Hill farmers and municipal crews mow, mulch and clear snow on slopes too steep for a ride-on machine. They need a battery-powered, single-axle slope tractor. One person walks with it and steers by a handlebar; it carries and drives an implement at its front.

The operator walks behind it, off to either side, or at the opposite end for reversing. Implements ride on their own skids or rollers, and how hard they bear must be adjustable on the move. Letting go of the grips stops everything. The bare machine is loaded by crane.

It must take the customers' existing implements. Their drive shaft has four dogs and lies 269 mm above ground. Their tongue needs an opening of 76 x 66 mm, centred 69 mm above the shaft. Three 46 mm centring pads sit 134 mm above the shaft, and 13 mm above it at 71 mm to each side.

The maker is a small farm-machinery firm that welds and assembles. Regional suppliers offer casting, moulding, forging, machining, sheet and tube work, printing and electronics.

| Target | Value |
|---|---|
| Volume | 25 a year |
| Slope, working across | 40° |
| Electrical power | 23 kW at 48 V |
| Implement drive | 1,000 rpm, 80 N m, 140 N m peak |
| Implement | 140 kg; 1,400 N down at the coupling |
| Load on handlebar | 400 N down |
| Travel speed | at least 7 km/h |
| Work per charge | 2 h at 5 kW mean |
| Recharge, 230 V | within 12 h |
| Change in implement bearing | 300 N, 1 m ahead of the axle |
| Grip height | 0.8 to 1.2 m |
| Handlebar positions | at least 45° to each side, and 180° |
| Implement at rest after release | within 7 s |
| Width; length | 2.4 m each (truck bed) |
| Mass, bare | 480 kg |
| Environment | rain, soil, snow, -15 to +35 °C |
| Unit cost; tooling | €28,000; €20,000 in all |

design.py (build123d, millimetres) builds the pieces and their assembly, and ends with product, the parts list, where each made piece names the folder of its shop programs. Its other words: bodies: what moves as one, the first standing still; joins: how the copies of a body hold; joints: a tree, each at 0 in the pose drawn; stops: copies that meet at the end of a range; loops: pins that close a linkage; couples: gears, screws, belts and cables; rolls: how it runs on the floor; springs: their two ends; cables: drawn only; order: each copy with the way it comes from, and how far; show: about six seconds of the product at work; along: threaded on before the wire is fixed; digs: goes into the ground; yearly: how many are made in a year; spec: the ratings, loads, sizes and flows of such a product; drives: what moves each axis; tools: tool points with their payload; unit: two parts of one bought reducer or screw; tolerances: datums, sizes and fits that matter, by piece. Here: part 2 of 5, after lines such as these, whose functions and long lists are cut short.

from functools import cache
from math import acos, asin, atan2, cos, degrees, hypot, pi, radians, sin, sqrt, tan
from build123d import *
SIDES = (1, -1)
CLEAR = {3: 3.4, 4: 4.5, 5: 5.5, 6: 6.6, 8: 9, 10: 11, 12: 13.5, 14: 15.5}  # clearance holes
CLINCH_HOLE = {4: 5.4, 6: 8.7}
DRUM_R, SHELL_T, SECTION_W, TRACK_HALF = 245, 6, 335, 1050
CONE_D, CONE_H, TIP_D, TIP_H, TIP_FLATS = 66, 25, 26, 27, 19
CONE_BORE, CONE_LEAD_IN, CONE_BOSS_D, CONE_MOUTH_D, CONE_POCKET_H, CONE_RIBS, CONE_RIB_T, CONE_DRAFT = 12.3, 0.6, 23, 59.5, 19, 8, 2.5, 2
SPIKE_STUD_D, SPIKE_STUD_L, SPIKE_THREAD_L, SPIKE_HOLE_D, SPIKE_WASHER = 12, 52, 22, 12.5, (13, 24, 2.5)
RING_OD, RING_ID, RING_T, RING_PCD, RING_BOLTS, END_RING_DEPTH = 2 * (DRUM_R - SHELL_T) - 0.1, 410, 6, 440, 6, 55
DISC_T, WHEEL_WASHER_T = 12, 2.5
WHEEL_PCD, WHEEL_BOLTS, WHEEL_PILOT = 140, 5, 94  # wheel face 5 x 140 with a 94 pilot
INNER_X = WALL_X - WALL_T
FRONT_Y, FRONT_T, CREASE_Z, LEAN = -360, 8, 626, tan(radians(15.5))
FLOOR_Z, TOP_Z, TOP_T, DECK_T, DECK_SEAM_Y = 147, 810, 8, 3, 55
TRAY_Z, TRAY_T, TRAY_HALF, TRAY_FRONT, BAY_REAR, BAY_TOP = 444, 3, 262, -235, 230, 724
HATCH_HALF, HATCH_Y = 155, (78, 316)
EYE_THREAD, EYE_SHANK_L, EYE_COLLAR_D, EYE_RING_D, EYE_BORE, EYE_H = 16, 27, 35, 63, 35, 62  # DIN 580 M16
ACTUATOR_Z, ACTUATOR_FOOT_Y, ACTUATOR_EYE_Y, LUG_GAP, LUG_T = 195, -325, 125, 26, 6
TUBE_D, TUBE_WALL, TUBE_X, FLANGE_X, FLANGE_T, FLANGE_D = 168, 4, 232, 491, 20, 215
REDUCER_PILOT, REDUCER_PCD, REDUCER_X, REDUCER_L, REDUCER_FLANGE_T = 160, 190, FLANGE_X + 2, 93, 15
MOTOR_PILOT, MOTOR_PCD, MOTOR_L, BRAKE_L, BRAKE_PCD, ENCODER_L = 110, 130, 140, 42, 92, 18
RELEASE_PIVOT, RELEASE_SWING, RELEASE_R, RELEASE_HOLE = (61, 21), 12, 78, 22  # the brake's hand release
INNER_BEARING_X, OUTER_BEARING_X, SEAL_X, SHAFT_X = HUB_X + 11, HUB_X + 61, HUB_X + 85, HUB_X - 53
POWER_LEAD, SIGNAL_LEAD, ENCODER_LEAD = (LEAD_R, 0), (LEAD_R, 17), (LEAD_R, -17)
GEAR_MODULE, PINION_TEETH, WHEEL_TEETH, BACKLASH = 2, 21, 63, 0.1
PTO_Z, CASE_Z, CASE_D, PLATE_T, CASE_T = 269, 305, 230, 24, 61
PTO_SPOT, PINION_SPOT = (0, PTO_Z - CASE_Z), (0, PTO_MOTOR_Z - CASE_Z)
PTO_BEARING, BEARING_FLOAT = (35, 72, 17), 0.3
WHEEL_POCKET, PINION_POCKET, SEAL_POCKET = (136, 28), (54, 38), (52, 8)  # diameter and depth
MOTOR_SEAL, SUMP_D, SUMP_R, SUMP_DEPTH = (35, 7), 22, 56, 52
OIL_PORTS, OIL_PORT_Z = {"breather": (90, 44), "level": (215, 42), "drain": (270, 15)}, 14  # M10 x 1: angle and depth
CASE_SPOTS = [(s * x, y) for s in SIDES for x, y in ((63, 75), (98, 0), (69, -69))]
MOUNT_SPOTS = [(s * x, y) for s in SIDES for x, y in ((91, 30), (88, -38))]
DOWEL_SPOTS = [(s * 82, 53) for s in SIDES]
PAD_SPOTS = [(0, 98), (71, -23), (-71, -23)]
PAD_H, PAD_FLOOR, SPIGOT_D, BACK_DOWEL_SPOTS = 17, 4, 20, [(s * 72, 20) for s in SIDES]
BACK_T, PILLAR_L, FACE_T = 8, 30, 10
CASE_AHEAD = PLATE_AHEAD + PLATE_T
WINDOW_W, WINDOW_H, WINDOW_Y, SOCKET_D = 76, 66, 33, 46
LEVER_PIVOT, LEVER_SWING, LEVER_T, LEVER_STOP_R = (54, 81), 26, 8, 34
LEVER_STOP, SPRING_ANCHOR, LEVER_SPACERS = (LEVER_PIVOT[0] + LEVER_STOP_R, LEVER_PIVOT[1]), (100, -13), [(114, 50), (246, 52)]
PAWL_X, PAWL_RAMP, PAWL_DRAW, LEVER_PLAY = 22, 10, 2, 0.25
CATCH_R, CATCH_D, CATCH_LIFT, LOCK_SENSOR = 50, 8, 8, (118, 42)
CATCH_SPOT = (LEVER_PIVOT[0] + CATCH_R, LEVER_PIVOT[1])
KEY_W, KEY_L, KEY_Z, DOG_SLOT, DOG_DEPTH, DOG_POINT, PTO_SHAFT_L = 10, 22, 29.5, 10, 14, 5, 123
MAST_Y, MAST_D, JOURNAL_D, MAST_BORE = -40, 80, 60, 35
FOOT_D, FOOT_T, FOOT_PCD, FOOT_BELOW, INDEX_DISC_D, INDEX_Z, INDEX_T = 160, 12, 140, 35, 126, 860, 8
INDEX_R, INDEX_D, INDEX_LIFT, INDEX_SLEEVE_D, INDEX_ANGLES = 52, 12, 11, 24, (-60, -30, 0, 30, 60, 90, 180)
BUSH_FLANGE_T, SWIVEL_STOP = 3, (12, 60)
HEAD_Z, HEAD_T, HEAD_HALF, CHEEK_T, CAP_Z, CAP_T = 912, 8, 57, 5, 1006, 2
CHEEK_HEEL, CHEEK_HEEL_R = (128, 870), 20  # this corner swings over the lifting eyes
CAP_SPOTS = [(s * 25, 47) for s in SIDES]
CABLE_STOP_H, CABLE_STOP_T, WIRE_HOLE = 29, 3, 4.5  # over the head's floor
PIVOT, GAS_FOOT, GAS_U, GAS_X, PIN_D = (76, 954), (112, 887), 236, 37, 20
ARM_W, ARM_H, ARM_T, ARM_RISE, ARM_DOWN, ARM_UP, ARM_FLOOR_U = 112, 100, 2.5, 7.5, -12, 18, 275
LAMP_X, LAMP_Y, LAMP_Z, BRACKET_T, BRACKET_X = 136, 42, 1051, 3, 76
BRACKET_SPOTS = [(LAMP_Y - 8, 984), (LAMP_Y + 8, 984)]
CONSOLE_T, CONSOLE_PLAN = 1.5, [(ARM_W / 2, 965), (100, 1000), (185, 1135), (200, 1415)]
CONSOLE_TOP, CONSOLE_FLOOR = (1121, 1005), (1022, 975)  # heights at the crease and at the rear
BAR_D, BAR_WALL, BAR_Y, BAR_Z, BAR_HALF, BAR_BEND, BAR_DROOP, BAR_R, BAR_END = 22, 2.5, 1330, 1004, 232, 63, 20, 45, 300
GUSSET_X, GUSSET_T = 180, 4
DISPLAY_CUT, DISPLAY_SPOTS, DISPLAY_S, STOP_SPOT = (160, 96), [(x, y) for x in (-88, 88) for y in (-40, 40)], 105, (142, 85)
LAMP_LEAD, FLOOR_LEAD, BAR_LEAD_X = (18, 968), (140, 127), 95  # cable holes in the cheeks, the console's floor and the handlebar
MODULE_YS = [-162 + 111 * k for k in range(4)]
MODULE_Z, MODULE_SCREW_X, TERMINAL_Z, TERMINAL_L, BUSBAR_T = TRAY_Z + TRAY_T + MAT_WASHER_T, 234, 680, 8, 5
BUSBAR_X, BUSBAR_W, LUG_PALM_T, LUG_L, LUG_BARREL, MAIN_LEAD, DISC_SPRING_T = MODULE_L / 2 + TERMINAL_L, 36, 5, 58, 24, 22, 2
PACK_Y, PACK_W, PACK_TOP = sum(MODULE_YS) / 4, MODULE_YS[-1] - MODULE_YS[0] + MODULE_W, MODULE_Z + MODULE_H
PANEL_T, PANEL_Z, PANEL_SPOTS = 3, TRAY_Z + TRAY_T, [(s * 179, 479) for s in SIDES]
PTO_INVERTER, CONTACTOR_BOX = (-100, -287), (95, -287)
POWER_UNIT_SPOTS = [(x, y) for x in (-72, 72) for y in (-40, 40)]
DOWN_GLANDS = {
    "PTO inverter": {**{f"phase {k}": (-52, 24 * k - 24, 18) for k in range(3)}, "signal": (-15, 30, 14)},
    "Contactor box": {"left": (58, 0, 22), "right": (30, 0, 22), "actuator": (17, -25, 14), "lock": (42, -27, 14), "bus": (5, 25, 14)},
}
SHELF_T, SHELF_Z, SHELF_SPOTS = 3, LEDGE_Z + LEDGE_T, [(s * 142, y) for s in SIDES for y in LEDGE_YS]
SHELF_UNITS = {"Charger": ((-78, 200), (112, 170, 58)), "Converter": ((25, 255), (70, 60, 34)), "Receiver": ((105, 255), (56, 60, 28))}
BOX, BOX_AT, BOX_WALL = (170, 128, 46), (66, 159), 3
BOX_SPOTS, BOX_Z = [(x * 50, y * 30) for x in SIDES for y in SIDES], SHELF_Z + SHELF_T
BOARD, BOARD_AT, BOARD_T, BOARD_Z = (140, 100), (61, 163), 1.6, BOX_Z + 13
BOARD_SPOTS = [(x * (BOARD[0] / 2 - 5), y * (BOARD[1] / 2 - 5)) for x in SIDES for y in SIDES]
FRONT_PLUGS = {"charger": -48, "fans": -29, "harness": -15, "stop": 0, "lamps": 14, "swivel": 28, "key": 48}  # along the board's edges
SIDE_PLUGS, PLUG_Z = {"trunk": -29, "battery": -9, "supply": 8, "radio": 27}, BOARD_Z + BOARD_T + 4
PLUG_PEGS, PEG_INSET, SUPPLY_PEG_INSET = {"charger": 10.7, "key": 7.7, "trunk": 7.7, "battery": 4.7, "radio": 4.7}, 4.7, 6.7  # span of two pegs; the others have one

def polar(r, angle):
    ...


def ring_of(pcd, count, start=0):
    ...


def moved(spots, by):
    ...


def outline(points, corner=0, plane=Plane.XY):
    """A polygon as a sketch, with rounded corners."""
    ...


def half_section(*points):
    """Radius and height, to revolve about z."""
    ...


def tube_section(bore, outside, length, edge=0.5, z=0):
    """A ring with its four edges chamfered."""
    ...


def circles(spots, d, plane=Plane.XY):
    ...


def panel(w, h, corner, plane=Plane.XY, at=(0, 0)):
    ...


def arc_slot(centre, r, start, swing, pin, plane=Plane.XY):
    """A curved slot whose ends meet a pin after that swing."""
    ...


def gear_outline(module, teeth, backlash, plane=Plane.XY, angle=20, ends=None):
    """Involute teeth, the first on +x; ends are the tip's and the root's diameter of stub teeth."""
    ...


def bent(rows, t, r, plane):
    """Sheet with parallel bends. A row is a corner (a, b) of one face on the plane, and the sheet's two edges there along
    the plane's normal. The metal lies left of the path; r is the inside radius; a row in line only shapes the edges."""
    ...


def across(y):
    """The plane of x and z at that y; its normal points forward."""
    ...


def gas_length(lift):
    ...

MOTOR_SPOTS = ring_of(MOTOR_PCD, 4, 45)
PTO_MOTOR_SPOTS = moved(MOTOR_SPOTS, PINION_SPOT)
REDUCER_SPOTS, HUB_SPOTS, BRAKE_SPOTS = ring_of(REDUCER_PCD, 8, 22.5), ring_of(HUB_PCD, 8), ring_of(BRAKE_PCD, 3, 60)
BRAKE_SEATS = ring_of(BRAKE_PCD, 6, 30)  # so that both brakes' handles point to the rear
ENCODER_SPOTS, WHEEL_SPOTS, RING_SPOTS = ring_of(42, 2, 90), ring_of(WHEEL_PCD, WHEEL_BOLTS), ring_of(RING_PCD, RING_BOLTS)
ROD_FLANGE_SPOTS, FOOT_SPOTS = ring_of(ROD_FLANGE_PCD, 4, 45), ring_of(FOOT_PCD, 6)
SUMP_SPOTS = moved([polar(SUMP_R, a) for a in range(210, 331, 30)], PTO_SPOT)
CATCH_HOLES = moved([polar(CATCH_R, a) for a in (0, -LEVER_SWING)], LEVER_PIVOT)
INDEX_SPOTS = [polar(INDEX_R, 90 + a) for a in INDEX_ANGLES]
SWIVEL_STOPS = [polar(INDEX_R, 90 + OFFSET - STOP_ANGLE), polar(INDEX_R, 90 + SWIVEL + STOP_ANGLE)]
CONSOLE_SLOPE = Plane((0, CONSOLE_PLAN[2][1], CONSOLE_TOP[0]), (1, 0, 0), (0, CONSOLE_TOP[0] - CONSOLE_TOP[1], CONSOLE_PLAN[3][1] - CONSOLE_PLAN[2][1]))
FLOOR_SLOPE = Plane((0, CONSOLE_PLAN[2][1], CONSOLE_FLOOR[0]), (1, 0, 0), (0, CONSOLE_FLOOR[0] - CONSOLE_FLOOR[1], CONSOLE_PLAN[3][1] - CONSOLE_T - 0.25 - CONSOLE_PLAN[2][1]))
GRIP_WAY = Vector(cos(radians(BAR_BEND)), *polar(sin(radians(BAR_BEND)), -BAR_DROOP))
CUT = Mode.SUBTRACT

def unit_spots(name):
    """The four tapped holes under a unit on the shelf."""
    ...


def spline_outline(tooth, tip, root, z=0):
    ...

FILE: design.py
def make_hub_disc():
    with BuildPart() as part:
        with BuildSketch():
            Circle(RING_OD / 2)
            Circle(WHEEL_PILOT / 2 + 0.15, mode=CUT)
            add(circles(WHEEL_SPOTS, CLEAR[14]), mode=CUT)
            add(circles(RING_SPOTS, CLEAR[10]), mode=CUT)
            add(circles(ring_of(310, WHEEL_BOLTS, 36), 100), mode=CUT)
        extrude(amount=DISC_T)
    return part.part


def cone_pockets():
    """The rooms between a spike cone's boss, ribs and skirt."""
    under, draft, slope = 5, tan(radians(CONE_DRAFT)), (CONE_D - TIP_D) / 2 / CONE_H
    boss, mouth = CONE_BOSS_D / 2, CONE_MOUTH_D / 2
    with BuildPart() as part:
        revolve(half_section((boss - under * draft, -under), (mouth + under * draft, -under), (mouth, 0),
                             (mouth - CONE_POCKET_H * slope, CONE_POCKET_H), (boss + CONE_POCKET_H * draft, CONE_POCKET_H)), Axis.Z)
        with BuildSketch(Plane.XY.offset(-under)), PolarLocations(CONE_D / 3, CONE_RIBS):
            Rectangle(CONE_D / 2, CONE_RIB_T - 2 * under * draft)
        extrude(amount=under + CONE_H, taper=-CONE_DRAFT, mode=CUT)
        fillet(part.edges().filter_by(lambda edge: edge.bounding_box().max.Z > 1), 1)
    return part.part


def drum_saddle():
    """The drum's outside, as a spike sees it."""
    return circles([(0, -DRUM_R)], 2 * DRUM_R, Plane.YZ)


def cone_bore():
    """The cored hole for the stud, up to its lead-in."""
    r, top = CONE_BORE / 2, CONE_H - CONE_LEAD_IN
    return half_section((0, -5), (r + (top + 5) * tan(radians(CONE_DRAFT)), -5), (r, top), (0, top))


def make_spike_cone():
    bore = CONE_BORE / 2
    with BuildPart() as part:  # die-cast; its boss bears the stud's preload, and its ribbed foot spreads the spike's moment on the shell
        revolve(half_section((bore, -4), (CONE_D / 2, -4), (CONE_D / 2, 0.5), (TIP_D / 2, CONE_H), (bore + CONE_LEAD_IN, CONE_H), (bore, CONE_H - CONE_LEAD_IN)), Axis.Z)
        revolve(cone_bore(), Axis.Z, mode=CUT)
        add(cone_pockets(), mode=CUT)
        extrude(drum_saddle(), CONE_D, both=True, mode=CUT)
    return part.part


def spike_tip_section():
    stud, end = SPIKE_STUD_D / 2, -SPIKE_STUD_L
    return half_section((0, end), (stud - 1.2, end), (stud, end + 1.2), (stud, 0), (TIP_D / 2, 0), (TIP_D / 2, 1), (2.5, TIP_H), (0, TIP_H))


def make_spike_tip():
    with BuildPart() as part:  # its stud passes cone and shell, and is drawn to 40 N m in a lock nut inside the drum
        revolve(spike_tip_section(), Axis.Z)
        fillet(part.edges().filter_by(GeomType.CIRCLE).filter_by_position(Axis.Z, 0, 0).sort_by(SortBy.RADIUS)[0], 0.5)
        with BuildSketch(), GridLocations(0, TIP_FLATS + 10, 1, 2):  # spanner flats
            Rectangle(TIP_D, 10)
        extrude(amount=TIP_H, mode=CUT)
    return part.part


# ---------------------------------------------------------------- power take-off

PILOT_DEPTH, BEARING_RELIEF, MOTOR_SCREW_SINK = 3.5, (62, 1.5), 10
SEAT_BAND, SEAT_LEAD_IN = 0.03, 1  # 72 H7 for a 6207: the outer rings slide in, the inner rings are pressed on the shaft
BEARING_SEAT = PTO_BEARING[1] + SEAT_BAND / 2


def seat_rims(edges):
    """The two rims of a bearing's seat, from the rear to the front."""
    return edges.filter_by(GeomType.CIRCLE).filter_by(lambda edge: abs(2 * edge.radius - BEARING_SEAT) < 0.001).sort_by(Axis.Z)


def make_gear_plate():
    face = Plane.XY.offset(PLATE_T)
    with BuildPart() as part:
        revolve(half_section((0, 0), (CASE_D / 2 - 1, 0), (CASE_D / 2, 1), (CASE_D / 2, PLATE_T - 1), (CASE_D / 2 - 1, PLATE_T), (0, PLATE_T)), Axis.Z)
        # seats and holes
        extrude(circles([PTO_SPOT], BEARING_SEAT, face), -PTO_BEARING[2], mode=CUT)
        chamfer(seat_rims(part.edges())[-1], SEAT_LEAD_IN)
        extrude(circles([PTO_SPOT], BEARING_RELIEF[0], face), -PTO_BEARING[2] - BEARING_RELIEF[1], mode=CUT)
        extrude(circles([PINION_SPOT], MOTOR_PILOT), PILOT_DEPTH, mode=CUT)
        extrude(circles([PINION_SPOT], 30), PLATE_T, mode=CUT)
        extrude(circles([PINION_SPOT], MOTOR_SEAL[0], face), -MOTOR_SEAL[1], mode=CUT)
        extrude(circles(PTO_MOTOR_SPOTS, CLEAR[8]), PLATE_T, mode=CUT)
        extrude(circles(PTO_MOTOR_SPOTS, 15, face), -MOTOR_SCREW_SINK, mode=CUT)
        extrude(circles(CASE_SPOTS + DOWEL_SPOTS, 8), PLATE_T, mode=CUT)
        extrude(circles(MOUNT_SPOTS, 12), PLATE_T, mode=CUT)
    return part.part


PAD_THREAD, DOWEL_DEPTH, BACK_DOWEL_DEPTH, OIL_THREAD = 22, 14, 12.5, 13


def oil_port(name):
    """On the housing's rim, z outward."""
    angle = OIL_PORTS[name][0]
    return Plane((*polar(CASE_D / 2, angle), OIL_PORT_Z), (0, 0, 1), (*polar(1, angle), 0))


def make_gear_housing():
    face, seat = Plane.XY.offset(CASE_T), WHEEL_POCKET[1] + PTO_BEARING[2] + BEARING_FLOAT
    with BuildPart() as part:  # its face on the gear plate is sealed with flange sealant; the wheel dips in 0.1 l of gear oil
        revolve(half_section((0, 0), (CASE_D / 2 - 1, 0), (CASE_D / 2, 1), (CASE_D / 2, CASE_T - 4), (CASE_D / 2 - 4, CASE_T), (0, CASE_T)), Axis.Z)
        # pockets, seats and holes
        extrude(circles([PTO_SPOT], WHEEL_POCKET[0]), WHEEL_POCKET[1], mode=CUT)
        extrude(circles([PINION_SPOT], PINION_POCKET[0]), PINION_POCKET[1], mode=CUT)
        extrude(circles(SUMP_SPOTS, SUMP_D), SUMP_DEPTH, mode=CUT)
        for name, (_, depth) in OIL_PORTS.items():
            extrude(circles([(0, 0)], 10, oil_port(name)), -OIL_THREAD, mode=CUT)
            extrude(circles([(0, 0)], 9, oil_port(name)), -depth, mode=CUT)
        extrude(circles([PTO_SPOT], BEARING_SEAT), seat, mode=CUT)
        chamfer(seat_rims(part.edges())[0], SEAT_LEAD_IN)
        extrude(circles([PTO_SPOT], BEARING_RELIEF[0]), seat + BEARING_RELIEF[1], mode=CUT)
        extrude(circles([PTO_SPOT], 42), CASE_T, mode=CUT)
        extrude(circles([PTO_SPOT], SEAL_POCKET[0], face), -SEAL_POCKET[1], mode=CUT)
        extrude(circles(CASE_SPOTS, CLEAR[8]), CASE_T, mode=CUT)
        extrude(circles(CASE_SPOTS, 15, face), -9, mode=CUT)
        extrude(circles(DOWEL_SPOTS, 8.03), DOWEL_DEPTH, mode=CUT)
        extrude(circles(DOWEL_SPOTS, 7.8), DOWEL_DEPTH + 3, mode=CUT)
        extrude(circles(BACK_DOWEL_SPOTS, 7.98, face), -BACK_DOWEL_DEPTH, mode=CUT)
        extrude(circles(BACK_DOWEL_SPOTS, 7.8, face), -BACK_DOWEL_DEPTH - 3, mode=CUT)
        extrude(circles(PAD_SPOTS, 12, face), -PAD_THREAD, mode=CUT)
        extrude(circles(PAD_SPOTS, 10.2, face), -PAD_THREAD - 5, mode=CUT)
    return part.part


GEAR_BORE, GEAR_W, GEAR_HUB, PINION_BORE, PINION_W = 38, 22, 3, 19, 24
GEAR_KEYWAY, PINION_KEYWAY = (KEY_W, 22.3), (6, 12.3)  # DIN 6885: width, and depth from the axis


def keyway(width, to):
    return outline([(0, -width / 2), (to, -width / 2), (to, width / 2), (0, width / 2)])


def make_pinion():
    with BuildPart() as part:
        extrude(gear_outline(GEAR_MODULE, PINION_TEETH, BACKLASH), PINION_W)
        extrude(circles([(0, 0)], PINION_BORE), PINION_W, mode=CUT)
        extrude(keyway(*PINION_KEYWAY), PINION_W, mode=CUT)
    return part.part


def make_gear_wheel():
    with BuildPart() as part:
        extrude(gear_outline(GEAR_MODULE, WHEEL_TEETH, BACKLASH, Plane.XY.offset(GEAR_HUB)), GEAR_W)
        extrude(circles([(0, 0)], 50), GEAR_HUB)
        extrude(circles([(0, 0)], GEAR_BORE), GEAR_HUB + GEAR_W, mode=CUT)
        extrude(keyway(*GEAR_KEYWAY), GEAR_HUB + GEAR_W, mode=CUT)
    return part.part


PTO_SEAT_D, GEAR_SEAT_D, PTO_SEAT_END, PTO_COLLAR = PTO_BEARING[0] + 0.01, GEAR_BORE + 0.05, 80, PTO_BEARING[2] + GEAR_HUB + GEAR_W  # the wheel is pressed on, and keyed too


def pto_shaft_section():
    seat, gear, w, end, collar = PTO_SEAT_D / 2, GEAR_SEAT_D / 2, PTO_BEARING[2], PTO_SHAFT_L, PTO_COLLAR
    return half_section((0, 0), (seat - 1, 0), (seat, 1), (seat, w + 0.2), (gear - 0.5, w + 0.2), (gear, w + 0.7), (gear, collar), (22, collar), (22, collar + 3), (seat, collar + 3),
                        (seat, PTO_SEAT_END), (17, PTO_SEAT_END + 2), (17, end - 1), (16, end), (6, end), (6, end - DOG_DEPTH - 3), (0, end - DOG_DEPTH - 6.6))

def make_pto_shaft():
    with BuildPart() as part:
        revolve(pto_shaft_section(), Axis.Z)
        with BuildSketch(Plane.YZ.offset(GEAR_BORE / 2 - 5)):
            with Locations((0, KEY_Z)):
                SlotOverall(KEY_L, KEY_W, rotation=90)
        extrude(amount=6, mode=CUT)
        flank = [(DOG_SLOT / 2, PTO_SHAFT_L - DOG_DEPTH), (DOG_SLOT / 2, PTO_SHAFT_L - DOG_POINT), (DOG_SLOT / 2 + DOG_POINT, PTO_SHAFT_L)]
        for plane in (Plane.XZ, Plane.YZ):  # four dogs, pointed so that they turn the shaft into line
            extrude(outline(flank + [(-a, z) for a, z in flank[::-1]], 0, plane), 20, both=True, mode=CUT)
    return part.part


def make_coupling_back():
    with BuildPart() as part:
        extrude(outline([(-30, 127), (-102, 63), (-102, -22), (-48, -72), (48, -72), (113, -22), (106, 91), (30, 127)], 14), BACK_T)
        extrude(outline([(90, 30), (130, 30), (120, 97), (90, 97)], 6), BACK_T)  # an ear for the catch and the sensor
        extrude(circles([CATCH_SPOT], 16), BACK_T, mode=CUT)
        extrude(circles([LOCK_SENSOR], 8), BACK_T, mode=CUT)
        extrude(circles([PTO_SPOT], 40), BACK_T, mode=CUT)
        extrude(circles(PAD_SPOTS, SPIGOT_D), BACK_T, mode=CUT)
        extrude(circles(BACK_DOWEL_SPOTS, 8.03), BACK_T, mode=CUT)
        extrude(circles([LEVER_PIVOT], 10), BACK_T, mode=CUT)
        extrude(circles([LEVER_STOP, SPRING_ANCHOR], 7.98), BACK_T, mode=CUT)
    return part.part


def make_coupling_face():
    with BuildPart() as part:
        extrude(outline([(-22, 130), (-103, -32), (-40, -84), (40, -84), (103, -32), (74, 38), (78, 90), (40, 100), (22, 130)], 20), FACE_T)
        extrude(panel(WINDOW_W, WINDOW_H, 4, at=(0, WINDOW_Y)), FACE_T, mode=CUT)
        extrude(circles([PTO_SPOT], SOCKET_D), FACE_T, mode=CUT)
        extrude(circles(PAD_SPOTS, SPIGOT_D), FACE_T, mode=CUT)
        extrude(circles([LEVER_PIVOT], 10), FACE_T, mode=CUT)
    return part.part


def make_tongue_guide():
    x, low, high = -WINDOW_W / 2 - 3, WINDOW_Y - WINDOW_H / 2 - 3, WINDOW_Y + WINDOW_H / 2 + 3
    with BuildPart() as part:
        add(bent([(a, b, 0, PILLAR_L - 0.5) for a, b in ((20, high), (x, high), (x, low), (20, low))], 3, 3, Plane.XY))
    return part.part


SPIGOT_R = SPIGOT_D / 2 - 0.03


def make_coupling_pillar():
    r, low, high = SPIGOT_R, 1 - BACK_T, PILLAR_L + FACE_T / 2
    with BuildPart() as part:  # its spigots locate the face on the dowelled back
        revolve(half_section((6.5, low), (r - 0.5, low), (r, low + 0.5), (r, 0), (17.5, 0), (18, 0.5), (18, PILLAR_L - 0.5), (17.5, PILLAR_L), (r, PILLAR_L),
                             (r, high - 0.5), (r - 0.5, high), (6.5, high)), Axis.Z)
    return part.part


def make_centring_pad():
    r, low = SPIGOT_R, 0.5 - FACE_T / 2
    with BuildPart() as part:  # its spigot shares the pillar's hole in the face
        revolve(half_section((6.5, low), (r - 0.5, low), (r, low + 0.5), (r, 0), (23, 0), (23, PAD_H - 5), (19, PAD_H), (10, PAD_H), (10, PAD_FLOOR), (6.5, PAD_FLOOR)), Axis.Z)
    return part.part


def shouldered_pin(d, length, spigot_d, spigot_l):
    a, b = spigot_d / 2, d / 2
    return half_section((0, -spigot_l), (a - 0.5, -spigot_l), (a, 0.5 - spigot_l), (a, 0), (b, 0), (b, length), (a, length), (a, length + spigot_l - 0.5),
                        (a - 0.5, length + spigot_l), (0, length + spigot_l))


LEVER_GAP, HOOK_NECK = PILLAR_L - 2 * LEVER_T - 2 * LEVER_PLAY, (7, 3)


def make_lever_pin():
    with BuildPart() as part:
        revolve(shouldered_pin(14, PILLAR_L, 9.8, BACK_T - 0.5), Axis.Z)
    return part.part


def make_lever_spacer():
    with BuildPart() as part:
        revolve(shouldered_pin(12, LEVER_GAP, 7.9, LEVER_T - 1), Axis.Z)
        with BuildSketch(Plane.XZ), Locations((6, LEVER_GAP / 2)):  # a neck for the spring's hook
            Rectangle(12 - HOOK_NECK[0], HOOK_NECK[1])
        revolve(axis=Axis.Z, mode=CUT)
    return part.part


def lever_plate_blank():
    with BuildPart() as part:  # its pawl stands 16 into the window
        extrude(outline([(40, 95), (68, 96), (95, 67), (258, 64), (258, 40), (130, 37), (122, 17), (60, 17), (PAWL_X, 24), (PAWL_X, 42), (40, 57)], 4), LEVER_T)
        extrude(circles([LEVER_PIVOT], 14.25), LEVER_T, mode=CUT)
        extrude(circles(LEVER_SPACERS, 8), LEVER_T, mode=CUT)
    return part.part


def make_lever_plate():
    with BuildPart() as part:  # a ramp on the pawl's back draws the tongue home
        add(lever_plate_blank())
        extrude(outline([(PAWL_X, 0), (PAWL_X + PAWL_RAMP, 0), (PAWL_X, PAWL_DRAW)], 0, Plane.XZ), -WINDOW_H, mode=CUT)
    return part.part


def make_lever_strut():
    with BuildPart() as part:
        extrude(outline([(40, 68), (40, 95), (88, 116), (258, 66), (258, 40), (100, 36)], 4), LEVER_T)
        extrude(outline([(112, 94), (128, 58), (226, 60)], 3), LEVER_T, mode=CUT)
        extrude(circles([LEVER_PIVOT], 14.25), LEVER_T, mode=CUT)
        extrude(circles(LEVER_SPACERS, 8), LEVER_T, mode=CUT)
        extrude(arc_slot(LEVER_PIVOT, LEVER_STOP_R, -LEVER_SWING, LEVER_SWING, 8), LEVER_T, mode=CUT)
        extrude(circles(CATCH_HOLES, CATCH_D + 0.6), LEVER_T, mode=CUT)  # the catch holds it shut and open
    return part.part


LEVER_SPRING = (1.3, 12, hypot(LEVER_SPACERS[0][0] - SPRING_ANCHOR[0], LEVER_SPACERS[0][1] - SPRING_ANCHOR[1]) - 10)  # wire, outside, fitted
INDEX_SPRING = (1.1, 11, 26)


def coil(wire, outside, length):
    with BuildPart() as part:
        with BuildSketch():
            Circle(outside / 2)
            Circle(outside / 2 - wire, mode=CUT)
        extrude(amount=length)
    return part.part


def make_lever_spring():
    return coil(*LEVER_SPRING)


def make_index_spring():
    return coil(*INDEX_SPRING)


# ---------------------------------------------------------------- mast

BUSH_OD, COLUMN_Z = 66, INDEX_Z + BUSH_FLANGE_T
JOURNAL_L = COLUMN_Z - (TOP_Z - FOOT_BELOW - BUSH_FLANGE_T)
MAST_THREAD, MAST_RELIEF = (-JOURNAL_L - 14, -JOURNAL_L - 3), (57, 4)  # M60 x 2, and its groove's diameter and width


def make_mast_foot():
    r, top = MAST_D / 2, INDEX_Z - TOP_Z
    with BuildPart() as part:
        revolve(half_section((BUSH_OD / 2 + 0.5, -FOOT_BELOW), (r - 1, -FOOT_BELOW), (r, 1 - FOOT_BELOW), (r, 0), (FOOT_D / 2, 0), (FOOT_D / 2, FOOT_T - 1),
                             (FOOT_D / 2 - 1, FOOT_T), (r, FOOT_T), (r, top - INDEX_T), (INDEX_DISC_D / 2, top - INDEX_T), (INDEX_DISC_D / 2, top - 0.5),
                             (INDEX_DISC_D / 2 - 0.5, top), (BUSH_OD / 2 + 0.5, top), (BUSH_OD / 2, top - 0.5), (BUSH_OD / 2, 0.5 - FOOT_BELOW)), Axis.Z)
        extrude(circles(FOOT_SPOTS, CLEAR[8]), FOOT_T, mode=CUT)
        extrude(circles(INDEX_SPOTS, INDEX_D + 0.2, Plane.XY.offset(top)), -INDEX_T, mode=CUT)
        extrude(circles(SWIVEL_STOPS, SWIVEL_STOP[0] - 0.02), top, mode=CUT)
        extrude(circles(INDEX_SPOTS[-1:], 8), FOOT_T, mode=CUT)  # a sensor sees the pin in the last hole
    return part.part


def make_mast_bush():
    bore, seat = JOURNAL_D / 2 + 0.085, BUSH_OD / 2 + 0.045
    with BuildPart() as part:  # the press closes its bore to 0.08 of play
        revolve(half_section((bore + 0.5, -BUSH_FLANGE_T), (39, -BUSH_FLANGE_T), (39, 0), (seat, 0), (seat, 24), (seat - 0.5, 25), (bore, 25), (bore, 0.5 - BUSH_FLANGE_T)), Axis.Z)
    return part.part


def make_mast_journal():
    r, bore, top, (end, relief) = JOURNAL_D / 2, MAST_BORE / 2, HEAD_Z - COLUMN_Z, MAST_THREAD
    with BuildPart() as part:
        revolve(half_section((bore + 1, end), (r - 1.5, end), (r, end + 1.5), (r, 0), (MAST_D / 2 - 0.5, 0), (MAST_D / 2, 0.5), (MAST_D / 2, top), (24, top),
                             (24, top + HEAD_T - 1.5), (23.5, top + HEAD_T - 1), (bore + 1, top + HEAD_T - 1), (bore, top + HEAD_T - 2), (bore, end + 1)), Axis.Z)
        revolve(half_section((MAST_RELIEF[0] / 2, relief), (r, relief), (r, relief + MAST_RELIEF[1]), (MAST_RELIEF[0] / 2, relief + MAST_RELIEF[1])), Axis.Z, mode=CUT)
    return part.part


def make_head_floor():
    with BuildPart() as part:
        with BuildSketch():
            add(outline([(-HEAD_HALF, -24), (HEAD_HALF, -24), (HEAD_HALF, 76), (-HEAD_HALF, 76)]))
            Circle(MAST_D / 2 + 4)
            Circle(24.1, mode=CUT)
            add(circles([(0, INDEX_R)], 6), mode=CUT)
            add(circles(FOOT_SPOTS[1:3], 14), mode=CUT)  # the foot's rear screws go in here
        extrude(amount=HEAD_T)
    return part.part


def make_head_cheek():
    with BuildPart() as part:
        with BuildSketch(Plane.YZ) as sketch:
            Polygon((-64, HEAD_Z - 4), (-22, HEAD_Z - 4), (-2, 872), (25, 872), (58, 894), (100, 870), CHEEK_HEEL, (132, 902), (114, 930), (112, 975), (64, 1003.5),
                    (30, 1003.5), (-64, 940), align=None)
            fillet(sketch.vertices().sort_by_distance(CHEEK_HEEL)[1:], 6)
            fillet(sketch.vertices().sort_by_distance(CHEEK_HEEL)[0], CHEEK_HEEL_R)
        extrude(amount=CHEEK_T)
        extrude(circles([PIVOT, GAS_FOOT], PIN_D, Plane.YZ), CHEEK_T, mode=CUT)
        extrude(circles(BRACKET_SPOTS, 5, Plane.YZ), CHEEK_T, mode=CUT)
        extrude(circles([LAMP_LEAD], 10, Plane.YZ), CHEEK_T, mode=CUT)
    return part.part


def make_head_front():
    with BuildPart() as part:
        extrude(panel(2 * HEAD_HALF, 20, 0.5, at=(0, 10)), 3)
    return part.part


def make_head_top():
    with BuildPart() as part:
        extrude(panel(2 * HEAD_HALF, 26, 0.5, at=(0, CAP_SPOTS[0][1])), 6)
        extrude(circles(CAP_SPOTS, 5), 6, mode=CUT)
    return part.part


def make_index_sleeve():
    with BuildPart() as part:
        revolve(tube_section(INDEX_D, INDEX_SLEEVE_D, HEAD_Z - COLUMN_Z, 0.4), Axis.Z)
    return part.part


INDEX_PIN_Z = INDEX_Z - INDEX_T - 1


def make_index_pin():
    r, seat = INDEX_D / 2 - 0.04, HEAD_Z - INDEX_SPRING[2] - INDEX_PIN_Z
    stop, clip = HEAD_Z - INDEX_LIFT - INDEX_PIN_Z, HEAD_Z + HEAD_T - INDEX_PIN_Z
    with BuildPart() as part:
        revolve(half_section((0, 0), (r - 1, 0), (r, 1), (r, seat), (4, seat), (4, stop), (2.5, stop), (2.5, clip), (2, clip), (2, clip + 0.8), (2.5, clip + 0.8),
                             (2.5, clip + 7.5), (2, clip + 8), (0, clip + 8)), Axis.Z)
        extrude(circles([(0, clip + WIRE_HOLE)], 2, Plane.YZ), 3, both=True, mode=CUT)  # the wire's Z end hooks in here
    return part.part


def make_cable_stop():
    with BuildPart() as part:  # the Bowden sheath bears on it, over the index pin
        add(bent([(y, z, -8, 8) for y, z in ((17, 0), (17, CABLE_STOP_H), (-10, CABLE_STOP_H))], CABLE_STOP_T, 3, Plane.YZ))
        extrude(circles([(0, 0)], CLEAR[6]), CABLE_STOP_H, mode=CUT)
    return part.part


def make_mast_cap():
    half, slope, run = HEAD_HALF + CHEEK_T, 34, 141
    crease = Plane((0, 29, CAP_Z), (1, 0, 0), (0, *polar(1, 90 + slope)))
    tip = moved([polar(-run, slope)], (29, CAP_Z))[0]
    with BuildPart() as part:
        add(bent([(y, z, -half, half) for y, z in ((62, CAP_Z), (29, CAP_Z), tip)], CAP_T, 2, Plane.YZ))
        with BuildSketch(crease):  # the round nose
            with Locations((0, -run)):
                Rectangle(2 * half + 2, 110)
            with Locations((0, 60 - run)):
                RectangleRounded(2 * half, 120, 55, mode=CUT)
        extrude(amount=-CAP_T, mode=CUT)
        extrude(circles(CAP_SPOTS, CLEAR[5], Plane.XY.offset(CAP_Z)), -CAP_T, mode=CUT)
    return part.part


def make_lamp_bracket():
    foot = HEAD_HALF + CHEEK_T
    rows = [(BRACKET_X, LAMP_Z + 18), (BRACKET_X, LAMP_Z - 20), (foot, CAP_Z - 2), (foot, 974)]
    with BuildPart() as part:
        add(bent([(x, z, -16, 16) for x, z in rows], BRACKET_T, 6, Plane.XZ))
        extrude(circles(moved(BRACKET_SPOTS, (-LAMP_Y, 0)), CLEAR[5], Plane.YZ.offset(foot)), BRACKET_T, mode=CUT)
        extrude(circles([(0, LAMP_Z)], CLEAR[8], Plane.YZ.offset(BRACKET_X)), BRACKET_T, mode=CUT)
    return part.part


# ---------------------------------------------------------------- arm and console

ARM_TUBE_D, ARM_TUBE_BORE, ARM_TUBE_L = 34, 23, ARM_W - 0.6


def arm_end(v):
    """How far along the arm its upright end lies, v above the middle."""
    return (CONSOLE_PLAN[0][1] - PIVOT[0] + v * sin(radians(ARM_RISE))) / cos(radians(ARM_RISE))


def make_arm_channel():
    w, h, nose = ARM_W / 2, ARM_H / 2, 26
    flank = [(-h, 45), (-20, -nose), (26, -nose), (h - 8, 15), (h, 15)]
    rows = [(s * w, v, -arm_end(v), -start) for s in SIDES for v, start in flank[::s]]
    with BuildPart() as part:
        add(bent(rows, ARM_T, ARM_T, Plane.XZ))
        extrude(circles([(0, 0)], ARM_TUBE_D + 0.2, Plane.YZ), w, both=True, mode=CUT)
        extrude(circles([(GAS_U, 0)], PIN_D + 1, Plane.YZ), w, both=True, mode=CUT)
    return part.part


def make_arm_floor():
    end = arm_end(-ARM_H / 2 + ARM_T) - 0.16
    with BuildPart() as part:
        extrude(panel(ARM_W - 2 * ARM_T, end - ARM_FLOOR_U, 0.5, at=(0, (end + ARM_FLOOR_U) / 2)), ARM_T)
    return part.part


def make_pivot_tube():
    with BuildPart() as part:
        revolve(tube_section(ARM_TUBE_BORE, ARM_TUBE_D, ARM_TUBE_L, 0.4, -ARM_TUBE_L / 2), Axis.Z)
    return part.part


PIN_L = 2 * (HEAD_HALF + CHEEK_T)


def make_arm_boss():
    with BuildPart() as part:
        revolve(tube_section(PIN_D, 36, (PIN_L - ARM_W) / 2, 0.4), Axis.Z)
    return part.part


def make_pivot_pin():
    r = PIN_D / 2 - 0.025
    with BuildPart() as part:
        revolve(half_section((0, -4), (14, -4), (15, -3), (15, 0), (r, 0), (r, PIN_L - 1), (r - 1, PIN_L), (4, PIN_L), (4, PIN_L - 17), (3.4, PIN_L - 17),
                             (3.4, PIN_L - 21), (0, PIN_L - 23)), Axis.Z)
    return part.part


GAS_EYE_W, SPACER_PLAY = (21, 14), 0.1


def pin_spacer(room):
    with BuildPart() as part:
        revolve(tube_section(PIN_D + 0.3, 26, room - 2 * SPACER_PLAY, z=SPACER_PLAY), Axis.Z)
    return part.part


def make_gas_spacer():
    return pin_spacer(HEAD_HALF - GAS_X - GAS_EYE_W[0] / 2)


def make_foot_spacer():
    return pin_spacer(2 * GAS_X - GAS_EYE_W[0])


def make_head_spacer():
    return pin_spacer(2 * GAS_X - GAS_EYE_W[1])


def console_plan():
    return outline([*CONSOLE_PLAN, (CONSOLE_PLAN[3][0], CONSOLE_PLAN[3][1] + 4), (-CONSOLE_PLAN[3][0], CONSOLE_PLAN[3][1] + 4), *[(-x, y) for x, y in CONSOLE_PLAN[::-1]]])


def make_console_top():
    (_, front), _, (_, crease), (half, rear) = CONSOLE_PLAN
    rows = [(rear, CONSOLE_FLOOR[1]), (rear, CONSOLE_TOP[1]), (crease, CONSOLE_TOP[0]), (front, CONSOLE_TOP[0])]
    with BuildPart() as part:
        add(bent([(y, z, -half - 1, half + 1) for y, z in rows], CONSOLE_T, CONSOLE_T, Plane.YZ))
        extrude(console_plan(), 1200, mode=Mode.INTERSECT)
        # display and stop button
        extrude(panel(*DISPLAY_CUT, 4, CONSOLE_SLOPE, (0, DISPLAY_S)), -CONSOLE_T, mode=CUT)
        extrude(circles(moved(DISPLAY_SPOTS, (0, DISPLAY_S)), CLINCH_HOLE[4], CONSOLE_SLOPE), -CONSOLE_T, mode=CUT)
        extrude(circles([STOP_SPOT], 22.3, CONSOLE_SLOPE), -CONSOLE_T, mode=CUT)
    return part.part


def make_console_floor():
    (_, front), _, (_, crease), (half, rear) = CONSOLE_PLAN
    rows = [(front, CONSOLE_FLOOR[0]), (crease, CONSOLE_FLOOR[0]), (rear - CONSOLE_T - 0.25, CONSOLE_FLOOR[1])]
    with BuildPart() as part:
        add(bent([(y, z, -half - 1, half + 1) for y, z in rows], CONSOLE_T, CONSOLE_T, Plane.YZ))
        extrude(console_plan(), 1200, mode=Mode.INTERSECT)
        extrude(circles([(s * FLOOR_LEAD[0], FLOOR_LEAD[1]) for s in SIDES], 30, FLOOR_SLOPE), CONSOLE_T, mode=CUT)
    return part.part


def console_side(side):
    (x0, y0), (x1, y1), (x2, y2), (x3, y3) = CONSOLE_PLAN
    start = (x0 + (x1 - x0) * 0.2 / (y1 - y0), y0 + 0.2)
    end = (x2 + (x3 - x2) * (y3 - 4 - y2) / (y3 - y2), y3 - 4)
    along = lambda heights, y: heights[0] + (heights[1] - heights[0]) * max(y - y2, 0) / (y3 - y2)
    rows = [(x, y, along(CONSOLE_FLOOR, y) + CONSOLE_T + 0.05, along(CONSOLE_TOP, y) - CONSOLE_T - 0.15) for x, y in (start, *CONSOLE_PLAN[1:3], end)]
    with BuildPart() as part:
        add(bent(rows, CONSOLE_T, CONSOLE_T, Plane.XY))
        with BuildSketch(Plane((x2 + (x3 - x2) * (BAR_Y - y2) / (y3 - y2), BAR_Y, BAR_Z - 30), (0, 0, 1), (y3 - y2, x2 - x3, 0))):  # the handlebar lies in this notch
            SlotCenterToCenter(60, BAR_D + 0.2)
        extrude(amount=2 * CONSOLE_T, both=True, mode=CUT)
        if side < 0:
            mirror(about=Plane.YZ, mode=Mode.REPLACE)
    return part.part


def make_left_console_side():
    return console_side(1)


def make_right_console_side():
    return console_side(-1)


def make_bar_gusset():
    wall = CONSOLE_T + 0.05
    corners = [CONSOLE_SLOPE.from_local_coords((0, s, -wall)) for s in (130, 285)] + [FLOOR_SLOPE.from_local_coords((0, s, wall)) for s in (267, 122)]
    with BuildPart() as part:  # takes the grips' twist into the console's top and floor
        extrude(outline([(p.Y, p.Z) for p in corners], 0, Plane.YZ), GUSSET_T)
        with BuildSketch(Plane.YZ), Locations((BAR_Y, BAR_Z - 30)):
            SlotCenterToCenter(60, BAR_D + 0.2, rotation=90)
        extrude(amount=GUSSET_T, mode=CUT)
    return part.part


def make_handlebar():
    end = Vector(BAR_HALF, 0, 0) + GRIP_WAY * BAR_END
    with BuildPart() as part:
        with BuildLine() as path:
            FilletPolyline((-end.X, end.Y, end.Z), (-BAR_HALF, 0, 0), (BAR_HALF, 0, 0), end, radius=BAR_R)
        with BuildSketch(Plane(end, z_dir=GRIP_WAY)):
            Circle(BAR_D / 2)
            Circle(BAR_D / 2 - BAR_WALL, mode=CUT)
        sweep(path=path.wire())
        extrude(circles([(s * BAR_LEAD_X, 0) for s in SIDES], 10, Plane.XZ), BAR_D, mode=CUT)
    return part.part


# ---------------------------------------------------------------- electrics

def make_power_panel():
    wall, half = FRONT_Y + FRONT_T, INNER_X - 4
    with BuildPart() as part:
        add(bent([(y, z, -half, half) for y, z in ((wall, 494), (wall, PANEL_Z), (TRAY_FRONT + 13, PANEL_Z))], PANEL_T, 3, Plane.YZ))
        extrude(circles(PANEL_SPOTS, CLINCH_HOLE[6], across(wall)), -PANEL_T, mode=CUT)
        for name, at in (("PTO inverter", PTO_INVERTER), ("Contactor box", CONTACTOR_BOX)):
            extrude(circles(moved(POWER_UNIT_SPOTS, at), CLEAR[5], Plane.XY.offset(PANEL_Z)), PANEL_T, mode=CUT)
            for x, y, d in DOWN_GLANDS[name].values():
                extrude(circles(moved([(x, y)], at), d + 2, Plane.XY.offset(PANEL_Z)), PANEL_T, mode=CUT)
    return part.part


def make_shelf():
    with BuildPart() as part:
        extrude(panel(2 * HATCH_HALF - 4, HATCH_Y[1] - HATCH_Y[0] - 6, 8, at=(0, sum(HATCH_Y) / 2)), SHELF_T)
        extrude(circles(SHELF_SPOTS, CLEAR[6]), SHELF_T, mode=CUT)
        extrude(circles([p for name, (at, _) in SHELF_UNITS.items() for p in moved(unit_spots(name), at)], CLEAR[4]), SHELF_T, mode=CUT)
        extrude(circles(moved(BOX_SPOTS, BOX_AT), CLEAR[4]), SHELF_T, mode=CUT)
    return part.part


BUSBAR_REACH = (MODULE_YS[-1] - MODULE_YS[0]) / 2
BUSBAR_HALF = BUSBAR_REACH + 20


def make_busbar():
    with BuildPart() as part:
        extrude(panel(2 * BUSBAR_HALF, BUSBAR_W, 5), BUSBAR_T)
        extrude(circles([(y - PACK_Y, 0) for y in MODULE_YS], CLEAR[8] + 1), BUSBAR_T, mode=CUT)
    return part.part


def make_busbar_cover():
    wall, barb, inside, roof = 2.5, 0.8, BUSBAR_W / 2 + 0.2, BUSBAR_T + LUG_BARREL + 2
    start, end = -BUSBAR_HALF - 1, BUSBAR_REACH + LUG_L + 4
    middle = ((start + end) / 2, 0)
    with BuildPart() as part:  # shuts in the bar, its bolts and the lug, and snaps behind the bar's edges
        extrude(panel(end - start + 2 * wall, 2 * (inside + wall), 4, Plane.XY.offset(-TERMINAL_L), middle), TERMINAL_L + roof + wall)
        extrude(panel(end - start, 2 * inside, 1.5, Plane.XY.offset(-TERMINAL_L), middle), TERMINAL_L + roof, mode=CUT)
        for s in SIDES:
            extrude(outline([(s * inside, -3), (s * (inside - barb), -0.8), (s * (inside - barb), -0.1), (s * inside, -0.1)], 0, Plane.YZ), 120, both=True)
        with BuildSketch(Plane.YZ.offset(end)), Locations((0, BUSBAR_T + LUG_BARREL / 2 - 20)):  # the lead's way out
            SlotCenterToCenter(40, MAIN_LEAD + 2, rotation=90)
        extrude(amount=wall, mode=CUT)
    return part.part


def make_controller_board():
    pegs = lambda use, at: {at + s * PLUG_PEGS.get(use, 0) / 2 for s in SIDES}
    front = [(x, PEG_INSET - BOARD[1] / 2) for use, at in FRONT_PLUGS.items() for x in pegs(use, at)]
    side = [(BOARD[0] / 2 - (SUPPLY_PEG_INSET if use == "supply" else PEG_INSET), y) for use, at in SIDE_PLUGS.items() for y in pegs(use, at)]
    with BuildPart() as part:
        extrude(panel(*BOARD, 3), BOARD_T)
        extrude(circles(BOARD_SPOTS, 3.2), BOARD_T, mode=CUT)
        extrude(circles(front + side, 3), BOARD_T, mode=CUT)
    return part.part


# ---------------------------------------------------------------- standard parts

def hexagon(across_flats, z=0):
    with BuildSketch(Plane.XY.offset(z)) as sketch:
        RegularPolygon(across_flats / 2, 6, major_radius=False)
    return sketch.sketch


def disc(d, z=0, at=(0, 0)):
    return circles([at], d, Plane.XY.offset(z))


@cache
def cap_screw(d, length):
    head, key = {3: (5.5, 2.5), 4: (7, 3), 5: (8.5, 4), 6: (10, 5), 8: (13, 6), 10: (16, 8), 12: (18, 10)}[d]
    with BuildPart() as part:  # ISO 4762
        extrude(disc(head), d)
        extrude(disc(d), -length)
        extrude(hexagon(key, d), -0.55 * d, mode=CUT)
    return part.part


@cache
def button_screw(d, length):
    head, high, key = {4: (7.6, 2.2, 2.5), 5: (9.5, 2.75, 3), 6: (10.5, 3.3, 4), 8: (14, 4.4, 5), 10: (17.5, 5.5, 6)}[d]
    with BuildPart() as part:  # ISO 7380
        revolve(half_section((0, -length), (d / 2, -length), (d / 2, 0), (head / 2, 0), (head / 2, 0.2 * high), (0.42 * head, 0.55 * high), (0.62 * key, high), (0, high)), Axis.Z)
        extrude(hexagon(key, high), -0.6 * high, mode=CUT)
    return part.part


@cache
def hex_bolt(d, length):
    flats, high = {8: (13, 5.3), 10: (16, 6.4), 14: (21, 8.8)}[d]
    with BuildPart() as part:  # ISO 4017
        extrude(hexagon(flats), high)
        extrude(disc(d), -length)
    return part.part


@cache
def ring(bore, outside, length):
    with BuildPart() as part:
        extrude(disc(outside), length)
        extrude(disc(bore), length, mode=CUT)
    return part.part


@cache
def dowel(d, length):
    with BuildPart() as part:  # ISO 2338, or hardened to ISO 8734
        revolve(half_section((0, 0), (0.4 * d, 0), (d / 2, 0.1 * d), (d / 2, length - 0.1 * d), (0.4 * d, length), (0, length)), Axis.Z)
    return part.part


@cache
def clinch_nut(d):
    body, high = {4: (7.9, 2), 6: (11, 4)}[d]
    with BuildPart() as part:
        extrude(disc(body), high)
        extrude(disc(CLINCH_HOLE[d]), -0.9)
        extrude(disc(d), high, both=True, mode=CUT)
    return part.part


@cache
def e_clip(groove, outside, t):
    with BuildPart() as part:  # DIN 6799
        extrude(disc(outside), t)
        extrude(disc(groove), t, mode=CUT)
        extrude(keyway(0.85 * groove, outside), t, mode=CUT)
    return part.part


@cache
def slotted_nut(d, outside, high):
    with BuildPart() as part:  # DIN 981
        add(ring(d, outside, high))
        with PolarLocations(outside / 2, 4):
            Box(5, 7, 2 * high, mode=CUT)
    return part.part


def lock_nut(d):
    flats, body, collar, height = {10: (16, 8.4, 14, 11.4), 12: (18, 10.8, 16, 14.4)}[d]
    with BuildPart() as part:  # ISO 7040
        extrude(hexagon(flats), body)
        extrude(disc(collar), height)
        extrude(disc(d), height, mode=CUT)
    return part.part


@cache
def flat_nut(d, flats, high):
    with BuildPart() as part:
        extrude(hexagon(flats), high)
        extrude(disc(d), high, mode=CUT)
    return part.part


def make_oil_plug():
    with BuildPart() as part:  # DIN 906 M10 x 1
        extrude(disc(10), -8)
        extrude(hexagon(5), -4, mode=CUT)
    return part.part


def make_breather():
    with BuildPart() as part:
        extrude(disc(10), -8)
        extrude(hexagon(13), 6)
        extrude(disc(5, 4), -12, mode=CUT)
    return part.part


def make_lever_catch():
    with BuildPart() as part:  # its thread M16 x 1.5 stands in the coupling's back
        extrude(disc(16), BACK_T - 0.5)
        extrude(hexagon(19), -8)
        extrude(disc(14), -26)
        extrude(disc(CATCH_D + 0.06), 26, both=True, mode=CUT)
        extrude(disc(11.1, -8), -4 - CATCH_LIFT, mode=CUT)
    return part.part


def make_catch_pin():
    tip = BACK_T + CATCH_LIFT - 0.5
    with BuildPart() as part:  # with its collar and its knob
        revolve(half_section((0, -44), (9, -44), (12.5, -41), (12.5, -37), (7, -32), (7, -26), (CATCH_D / 2, -26), (CATCH_D / 2, -12), (5.5, -12), (5.5, -8), (CATCH_D / 2, -8),
                             (CATCH_D / 2, tip - 0.8), (CATCH_D / 2 - 0.8, tip), (0, tip)), Axis.Z)
    return part.part


def make_cable_adjuster():
    with BuildPart() as part:  # the sheath sits in its head
        extrude(disc(9), 8)
        extrude(disc(6), -16)
        extrude(disc(5.2, 8), -6, mode=CUT)
        extrude(disc(2.4, 8), -24, mode=CUT)
    return part.part


@cache
def cable_lug(hole, palm, t, barrel, length):
    """A crimped ring lug that lies on z = 0; the cable leaves along x."""
    with BuildPart() as part:
        extrude(disc(palm), t)
        extrude(keyway(0.8 * palm, 0.9 * palm), t)
        extrude(circles([(0, barrel / 2)], barrel, Plane.YZ.offset(0.75 * palm)), length - 0.75 * palm)
        extrude(disc(hole), t, mode=CUT)
    return part.part

def make_o_ring():
    with BuildPart() as part:
        Torus(54.5, 1)
    return part.part


def make_spring_post():
    neck = BACK_T + LEVER_T + LEVER_GAP / 2
    with BuildPart() as part:  # DIN 1469 C
        add(dowel(8, 28))
        with Locations((0, 0, neck - 1)):
            add(ring(5.6, 10, 2), mode=CUT)
    return part.part


def make_key():
    with BuildPart() as part:  # DIN 6885 A
        with BuildSketch():
            SlotOverall(KEY_L - 0.04, KEY_W - 0.02)
        extrude(amount=8)
    return part.part


def make_eye_bolt():
    shank, collar = EYE_THREAD / 2, EYE_COLLAR_D / 2
    with BuildPart() as part:  # DIN 580 M16, forged; the machine is lifted without its implement
        revolve(half_section((0, -EYE_SHANK_L), (shank, -EYE_SHANK_L), (shank, 0), (collar, 0), (collar, 5), (10, 12), (0, 12)), Axis.Z)
        with Locations((0, 0, EYE_H - EYE_RING_D / 2)):
            Torus((EYE_RING_D + EYE_BORE) / 4, (EYE_RING_D - EYE_BORE) / 4, rotation=(0, 90, 0))
    return part.part


def make_pivot_bush():
    with BuildPart() as part:
        revolve(half_section((PIN_D / 2, -1), (15, -1), (15, 0), (ARM_TUBE_BORE / 2, 0), (ARM_TUBE_BORE / 2, 20), (PIN_D / 2, 20)), Axis.Z)
    return part.part


@cache
def taper_bearing(bore, outside, cone):
    """The cone with its rollers, or the cup, 20 wide; the cup's thick end is at z = 0."""
    a, b = bore / 2, outside / 2
    with BuildPart() as part:
        if cone:
            revolve(half_section((a, 2), (b - 5.55, 2), (b - 2.05, 15.5), (b - 2.05, 18), (a + 5, 18), (a + 5, 20), (a, 20)), Axis.Z)
        else:
            revolve(half_section((b - 6, 0), (b, 0), (b, 15.5), (b - 2, 15.5)), Axis.Z)
    return part.part


@cache
def ball_bearing(inner):
    (a, b), w = (d / 2 for d in PTO_BEARING[:2]), PTO_BEARING[2]
    with BuildPart() as part:
        if inner:
            revolve(half_section((a, 0), (23.5, 0), (23.5, 5), (26, 5), (26, w - 5), (23.5, w - 5), (23.5, w), (a, w)), Axis.Z)
        else:
            revolve(half_section((23.53, 1), (30, 1), (30, 0), (b, 0), (b, w), (30, w), (30, w - 1), (23.53, w - 1), (23.53, w - 4.97), (26.03, w - 4.97), (26.03, 4.97), (23.53, 4.97)), Axis.Z)
    return part.part


# ---------------------------------------------------------------- bought drives

def make_wheel_motor():
    with BuildPart() as part:
        extrude(disc(155), MOTOR_L)
        extrude(disc(MOTOR_PILOT - 0.04, MOTOR_L), 3.5)
        extrude(disc(20, 0, POWER_LEAD), -16)
        extrude(disc(10, 0, SIGNAL_LEAD), -10)
        with BuildSketch():  # air runs between its ribs, beside the screws and the glands
            with Locations(*[Rot(0, 0, a) * Pos(71.5, 0) for a in (7.5 * k for k in range(4, 47)) if abs(a % 90 - 45) > 8]):
                Rectangle(16, 5.5)
        extrude(amount=MOTOR_L - 14, mode=CUT)
        extrude(disc(81, 18), MOTOR_L - 36, mode=CUT)
        extrude(disc(25.06), MOTOR_L + 4, mode=CUT)
        extrude(circles(MOTOR_SPOTS, CLEAR[8]), MOTOR_L, mode=CUT)
        extrude(circles(BRAKE_SEATS, 6), 14, mode=CUT)
    return part.part


def make_wheel_rotor():
    with BuildPart() as part:
        extrude(disc(80, 18.1), MOTOR_L - 36.2)
        extrude(disc(25), MOTOR_L + 4)
        extrude(disc(19, MOTOR_L), 32)
        extrude(keyway(6, 12).moved(Pos(0, 0, MOTOR_L + 8)), 22)
        extrude(hexagon(18), -14)
        extrude(disc(10), 1 - BRAKE_L)
    return part.part


def make_brake():
    with BuildPart() as part:
        extrude(disc(108), BRAKE_L)
        extrude(disc(82, BRAKE_L - 12), 8, mode=CUT)
        extrude(disc(30), BRAKE_L, mode=CUT)
        extrude(circles(BRAKE_SPOTS, CLEAR[6]), BRAKE_L, mode=CUT)
        extrude(circles(ENCODER_SPOTS, 4), 9, mode=CUT)
        x, z = RELEASE_PIVOT
        with BuildSketch(Plane.XY.offset(z - 14)), Locations((x - 2, 0)), GridLocations(0, 18.2, 1, 2):  # the release's fork, pivot and stop pin
            Rectangle(16, 4)
        extrude(amount=21)
        extrude(circles([RELEASE_PIVOT], 5, Plane.XZ), 8, both=True)
        extrude(circles([(x, z - 9)], 3, Plane.XZ), 8, both=True)
    return part.part


def make_brake_release():
    x, z = RELEASE_PIVOT
    with BuildPart() as part:  # its cam and detent, inside the brake, are not drawn
        extrude(outline([(x - 4, z - 13), (x + 5, z - 13), (x + 7, z - 6), (RELEASE_R, z - 6), (RELEASE_R, z + 6), (x - 4, z + 6)], 0, Plane.XZ), 7, both=True)
        extrude(circles([RELEASE_PIVOT], 5.1, Plane.XZ), 7, both=True, mode=CUT)
        extrude(arc_slot(RELEASE_PIVOT, 9, 270, RELEASE_SWING, 3, Plane.XZ), 7, both=True, mode=CUT)
        extrude(circles([(0, z)], 8, Plane.YZ.offset(RELEASE_R)), -12, mode=CUT)
    return part.part


def make_release_handle():
    with BuildPart() as part:
        revolve(half_section((0, -10), (4, -10), (4, 0), (5, 0), (5, 56), (0, 56)), Axis.Z)
        with Locations((0, 0, 63)):
            Sphere(12.5)
    return part.part


def make_brake_disc():
    with BuildPart() as part:
        extrude(disc(80, BRAKE_L - 11.9), 7.8)
        extrude(hexagon(18.04), BRAKE_L, mode=CUT)
    return part.part


def make_encoder():
    with BuildPart() as part:
        extrude(disc(54), ENCODER_L)
        extrude(circles(ENCODER_SPOTS, CLEAR[4]), ENCODER_L, mode=CUT)
        extrude(circles(ENCODER_SPOTS, 7.6), 5, mode=CUT)
    return part.part


REDUCER_SPLIT, REDUCER_RECESS = 36, 10


def make_reducer():
    flange = FLANGE_X + FLANGE_T - REDUCER_X
    with BuildPart() as part:
        extrude(disc(REDUCER_PILOT - 0.05), flange)
        extrude(disc(FLANGE_D, flange), REDUCER_FLANGE_T)
        extrude(disc(165, flange), REDUCER_L - flange)
        extrude(disc(MOTOR_PILOT), 4, mode=CUT)
        extrude(disc(MOTOR_PILOT, REDUCER_L), -REDUCER_RECESS, mode=CUT)
        extrude(disc(40.1), REDUCER_L, mode=CUT)
        extrude(disc(100.1, REDUCER_SPLIT), 36, mode=CUT)
        extrude(disc(60.1, REDUCER_SPLIT), REDUCER_L, mode=CUT)
        extrude(circles(REDUCER_SPOTS, CLEAR[12], Plane.XY.offset(flange)), REDUCER_FLANGE_T, mode=CUT)
        extrude(circles(MOTOR_SPOTS, 8), 22, mode=CUT)
        extrude(circles(HUB_SPOTS, 10, Plane.XY.offset(REDUCER_L)), -20, mode=CUT)
    return part.part


def make_reducer_input():
    with BuildPart() as part:
        extrude(disc(40, 4), REDUCER_SPLIT - 4.5)
        extrude(disc(19.02), 33, mode=CUT)
        extrude(keyway(6.02, 12.3), 33, mode=CUT)
    return part.part


def make_reducer_output():
    end = REDUCER_L - REDUCER_RECESS - 1
    with BuildPart() as part:
        extrude(disc(100, REDUCER_SPLIT + 0.1), 35.8)
        extrude(disc(60, REDUCER_SPLIT + 0.1), end - REDUCER_SPLIT)
        extrude(spline_outline(3.44, 38, 35, SHAFT_X - REDUCER_X - 1), end, mode=CUT)  # JIS D 2001 38 x 23 x 1.5
    return part.part


PTO_MOTOR_L, BLOWER_L, PINION_AHEAD = 160, 26, CASE_AHEAD + 2
PINION_SEAT = PINION_AHEAD + FRONT_Y + FRONT_T


def make_pto_motor():
    with BuildPart() as part:
        extrude(disc(150), -16)
        extrude(disc(176, -16), 16 - PTO_MOTOR_L)
        with BuildSketch(Plane.XY.offset(-28)):  # cooling ribs
            with PolarLocations(88, 36, 5):
                Rectangle(32, 8)
        extrude(amount=28 - PTO_MOTOR_L, mode=CUT)
        with Locations((0, 0, -PTO_MOTOR_L - BLOWER_L)):  # a blower in its cowl draws air from behind and drives it along the ribs
            add(ring(175.6, 179, PTO_MOTOR_L + BLOWER_L - 50))
            add(ring(100, 179, 1.5))
        extrude(disc(60, -PTO_MOTOR_L), 3 - BLOWER_L)
        with BuildSketch(Plane.XY.offset(-PTO_MOTOR_L - 3)), PolarLocations(48, 7):
            Rectangle(44, 2, rotation=20)
        extrude(amount=6 - BLOWER_L)
        with BuildSketch(Plane.XY.offset(-PTO_MOTOR_L - BLOWER_L)), GridLocations(9, 0, 11, 1):
            Rectangle(1.5, 104)
        extrude(amount=1.5)
        extrude(panel(34, 50, 4, Plane.XY.offset(-PTO_MOTOR_L), (-84, -20)), 60)
        extrude(disc(MOTOR_PILOT - 0.04), FRONT_T + PILOT_DEPTH - 0.5)
        extrude(disc(101, -22), 44 - PTO_MOTOR_L, mode=CUT)
        extrude(disc(25.06, 10 - PTO_MOTOR_L), PTO_MOTOR_L + FRONT_T, mode=CUT)
        extrude(circles(MOTOR_SPOTS, 8), -18, mode=CUT)
    return part.part


def make_pto_rotor():
    end = PINION_SEAT + PINION_W - 0.5
    with BuildPart() as part:
        extrude(disc(100, -22.1), 44.2 - PTO_MOTOR_L)
        extrude(disc(25, PINION_SEAT), 12 - PINION_SEAT - PTO_MOTOR_L)
        extrude(disc(PINION_BORE - 0.02), end)
        extrude(keyway(5.98, 12).moved(Pos(0, 0, PINION_SEAT + 2)), 19)
        extrude(disc(6, end), -18, mode=CUT)
    return part.part


ACTUATOR_TUBE, ACTUATOR_ROD = 320, ACTUATOR_EYE_Y - ACTUATOR_FOOT_Y - 175


def make_actuator():
    with BuildPart() as part:  # along z from the foot's pin
        extrude(panel(LUG_GAP - 1, 28, 3, Plane.XY.offset(-15)), 40)
        extrude(panel(120, 64, 24, Plane.XY.offset(22), (32, 0)), 44)
        extrude(disc(46, 60), ACTUATOR_TUBE - 60)
        extrude(disc(60, 60, (60, 0)), 130)
        extrude(disc(25.1, ACTUATOR_TUBE), 63 - ACTUATOR_TUBE, mode=CUT)
        extrude(circles([(0, 0)], 12, Plane.YZ), LUG_GAP, both=True, mode=CUT)
    return part.part


def make_actuator_rod():
    with BuildPart() as part:  # along z to the eye's pin
        extrude(disc(25, 15), -15 - ACTUATOR_ROD)
        extrude(circles([(0, 0)], 12, Plane.YZ), LUG_GAP, both=True, mode=CUT)
    return part.part


GAS_L, GAS_PISTON = gas_length(0), (150, 10)


def make_gas_cylinder():
    out, back = gas_length(ARM_UP) - GAS_L, GAS_L - gas_length(ARM_DOWN)
    with BuildPart() as part:  # along z from the lower pin
        extrude(disc(28, 78), GAS_L - 102)
        extrude(panel(GAS_EYE_W[1], 18, 2, Plane.XY.offset(GAS_L - 26)), 16)
        extrude(circles([(0, GAS_L)], 30, Plane.YZ), GAS_EYE_W[1] / 2, both=True)
        extrude(circles([(0, GAS_L)], PIN_D, Plane.YZ), 20, both=True, mode=CUT)
        extrude(disc(22.1, GAS_PISTON[0] - out), out + GAS_PISTON[1] + back, mode=CUT)
        extrude(disc(10.06), GAS_PISTON[0], mode=CUT)
    return part.part
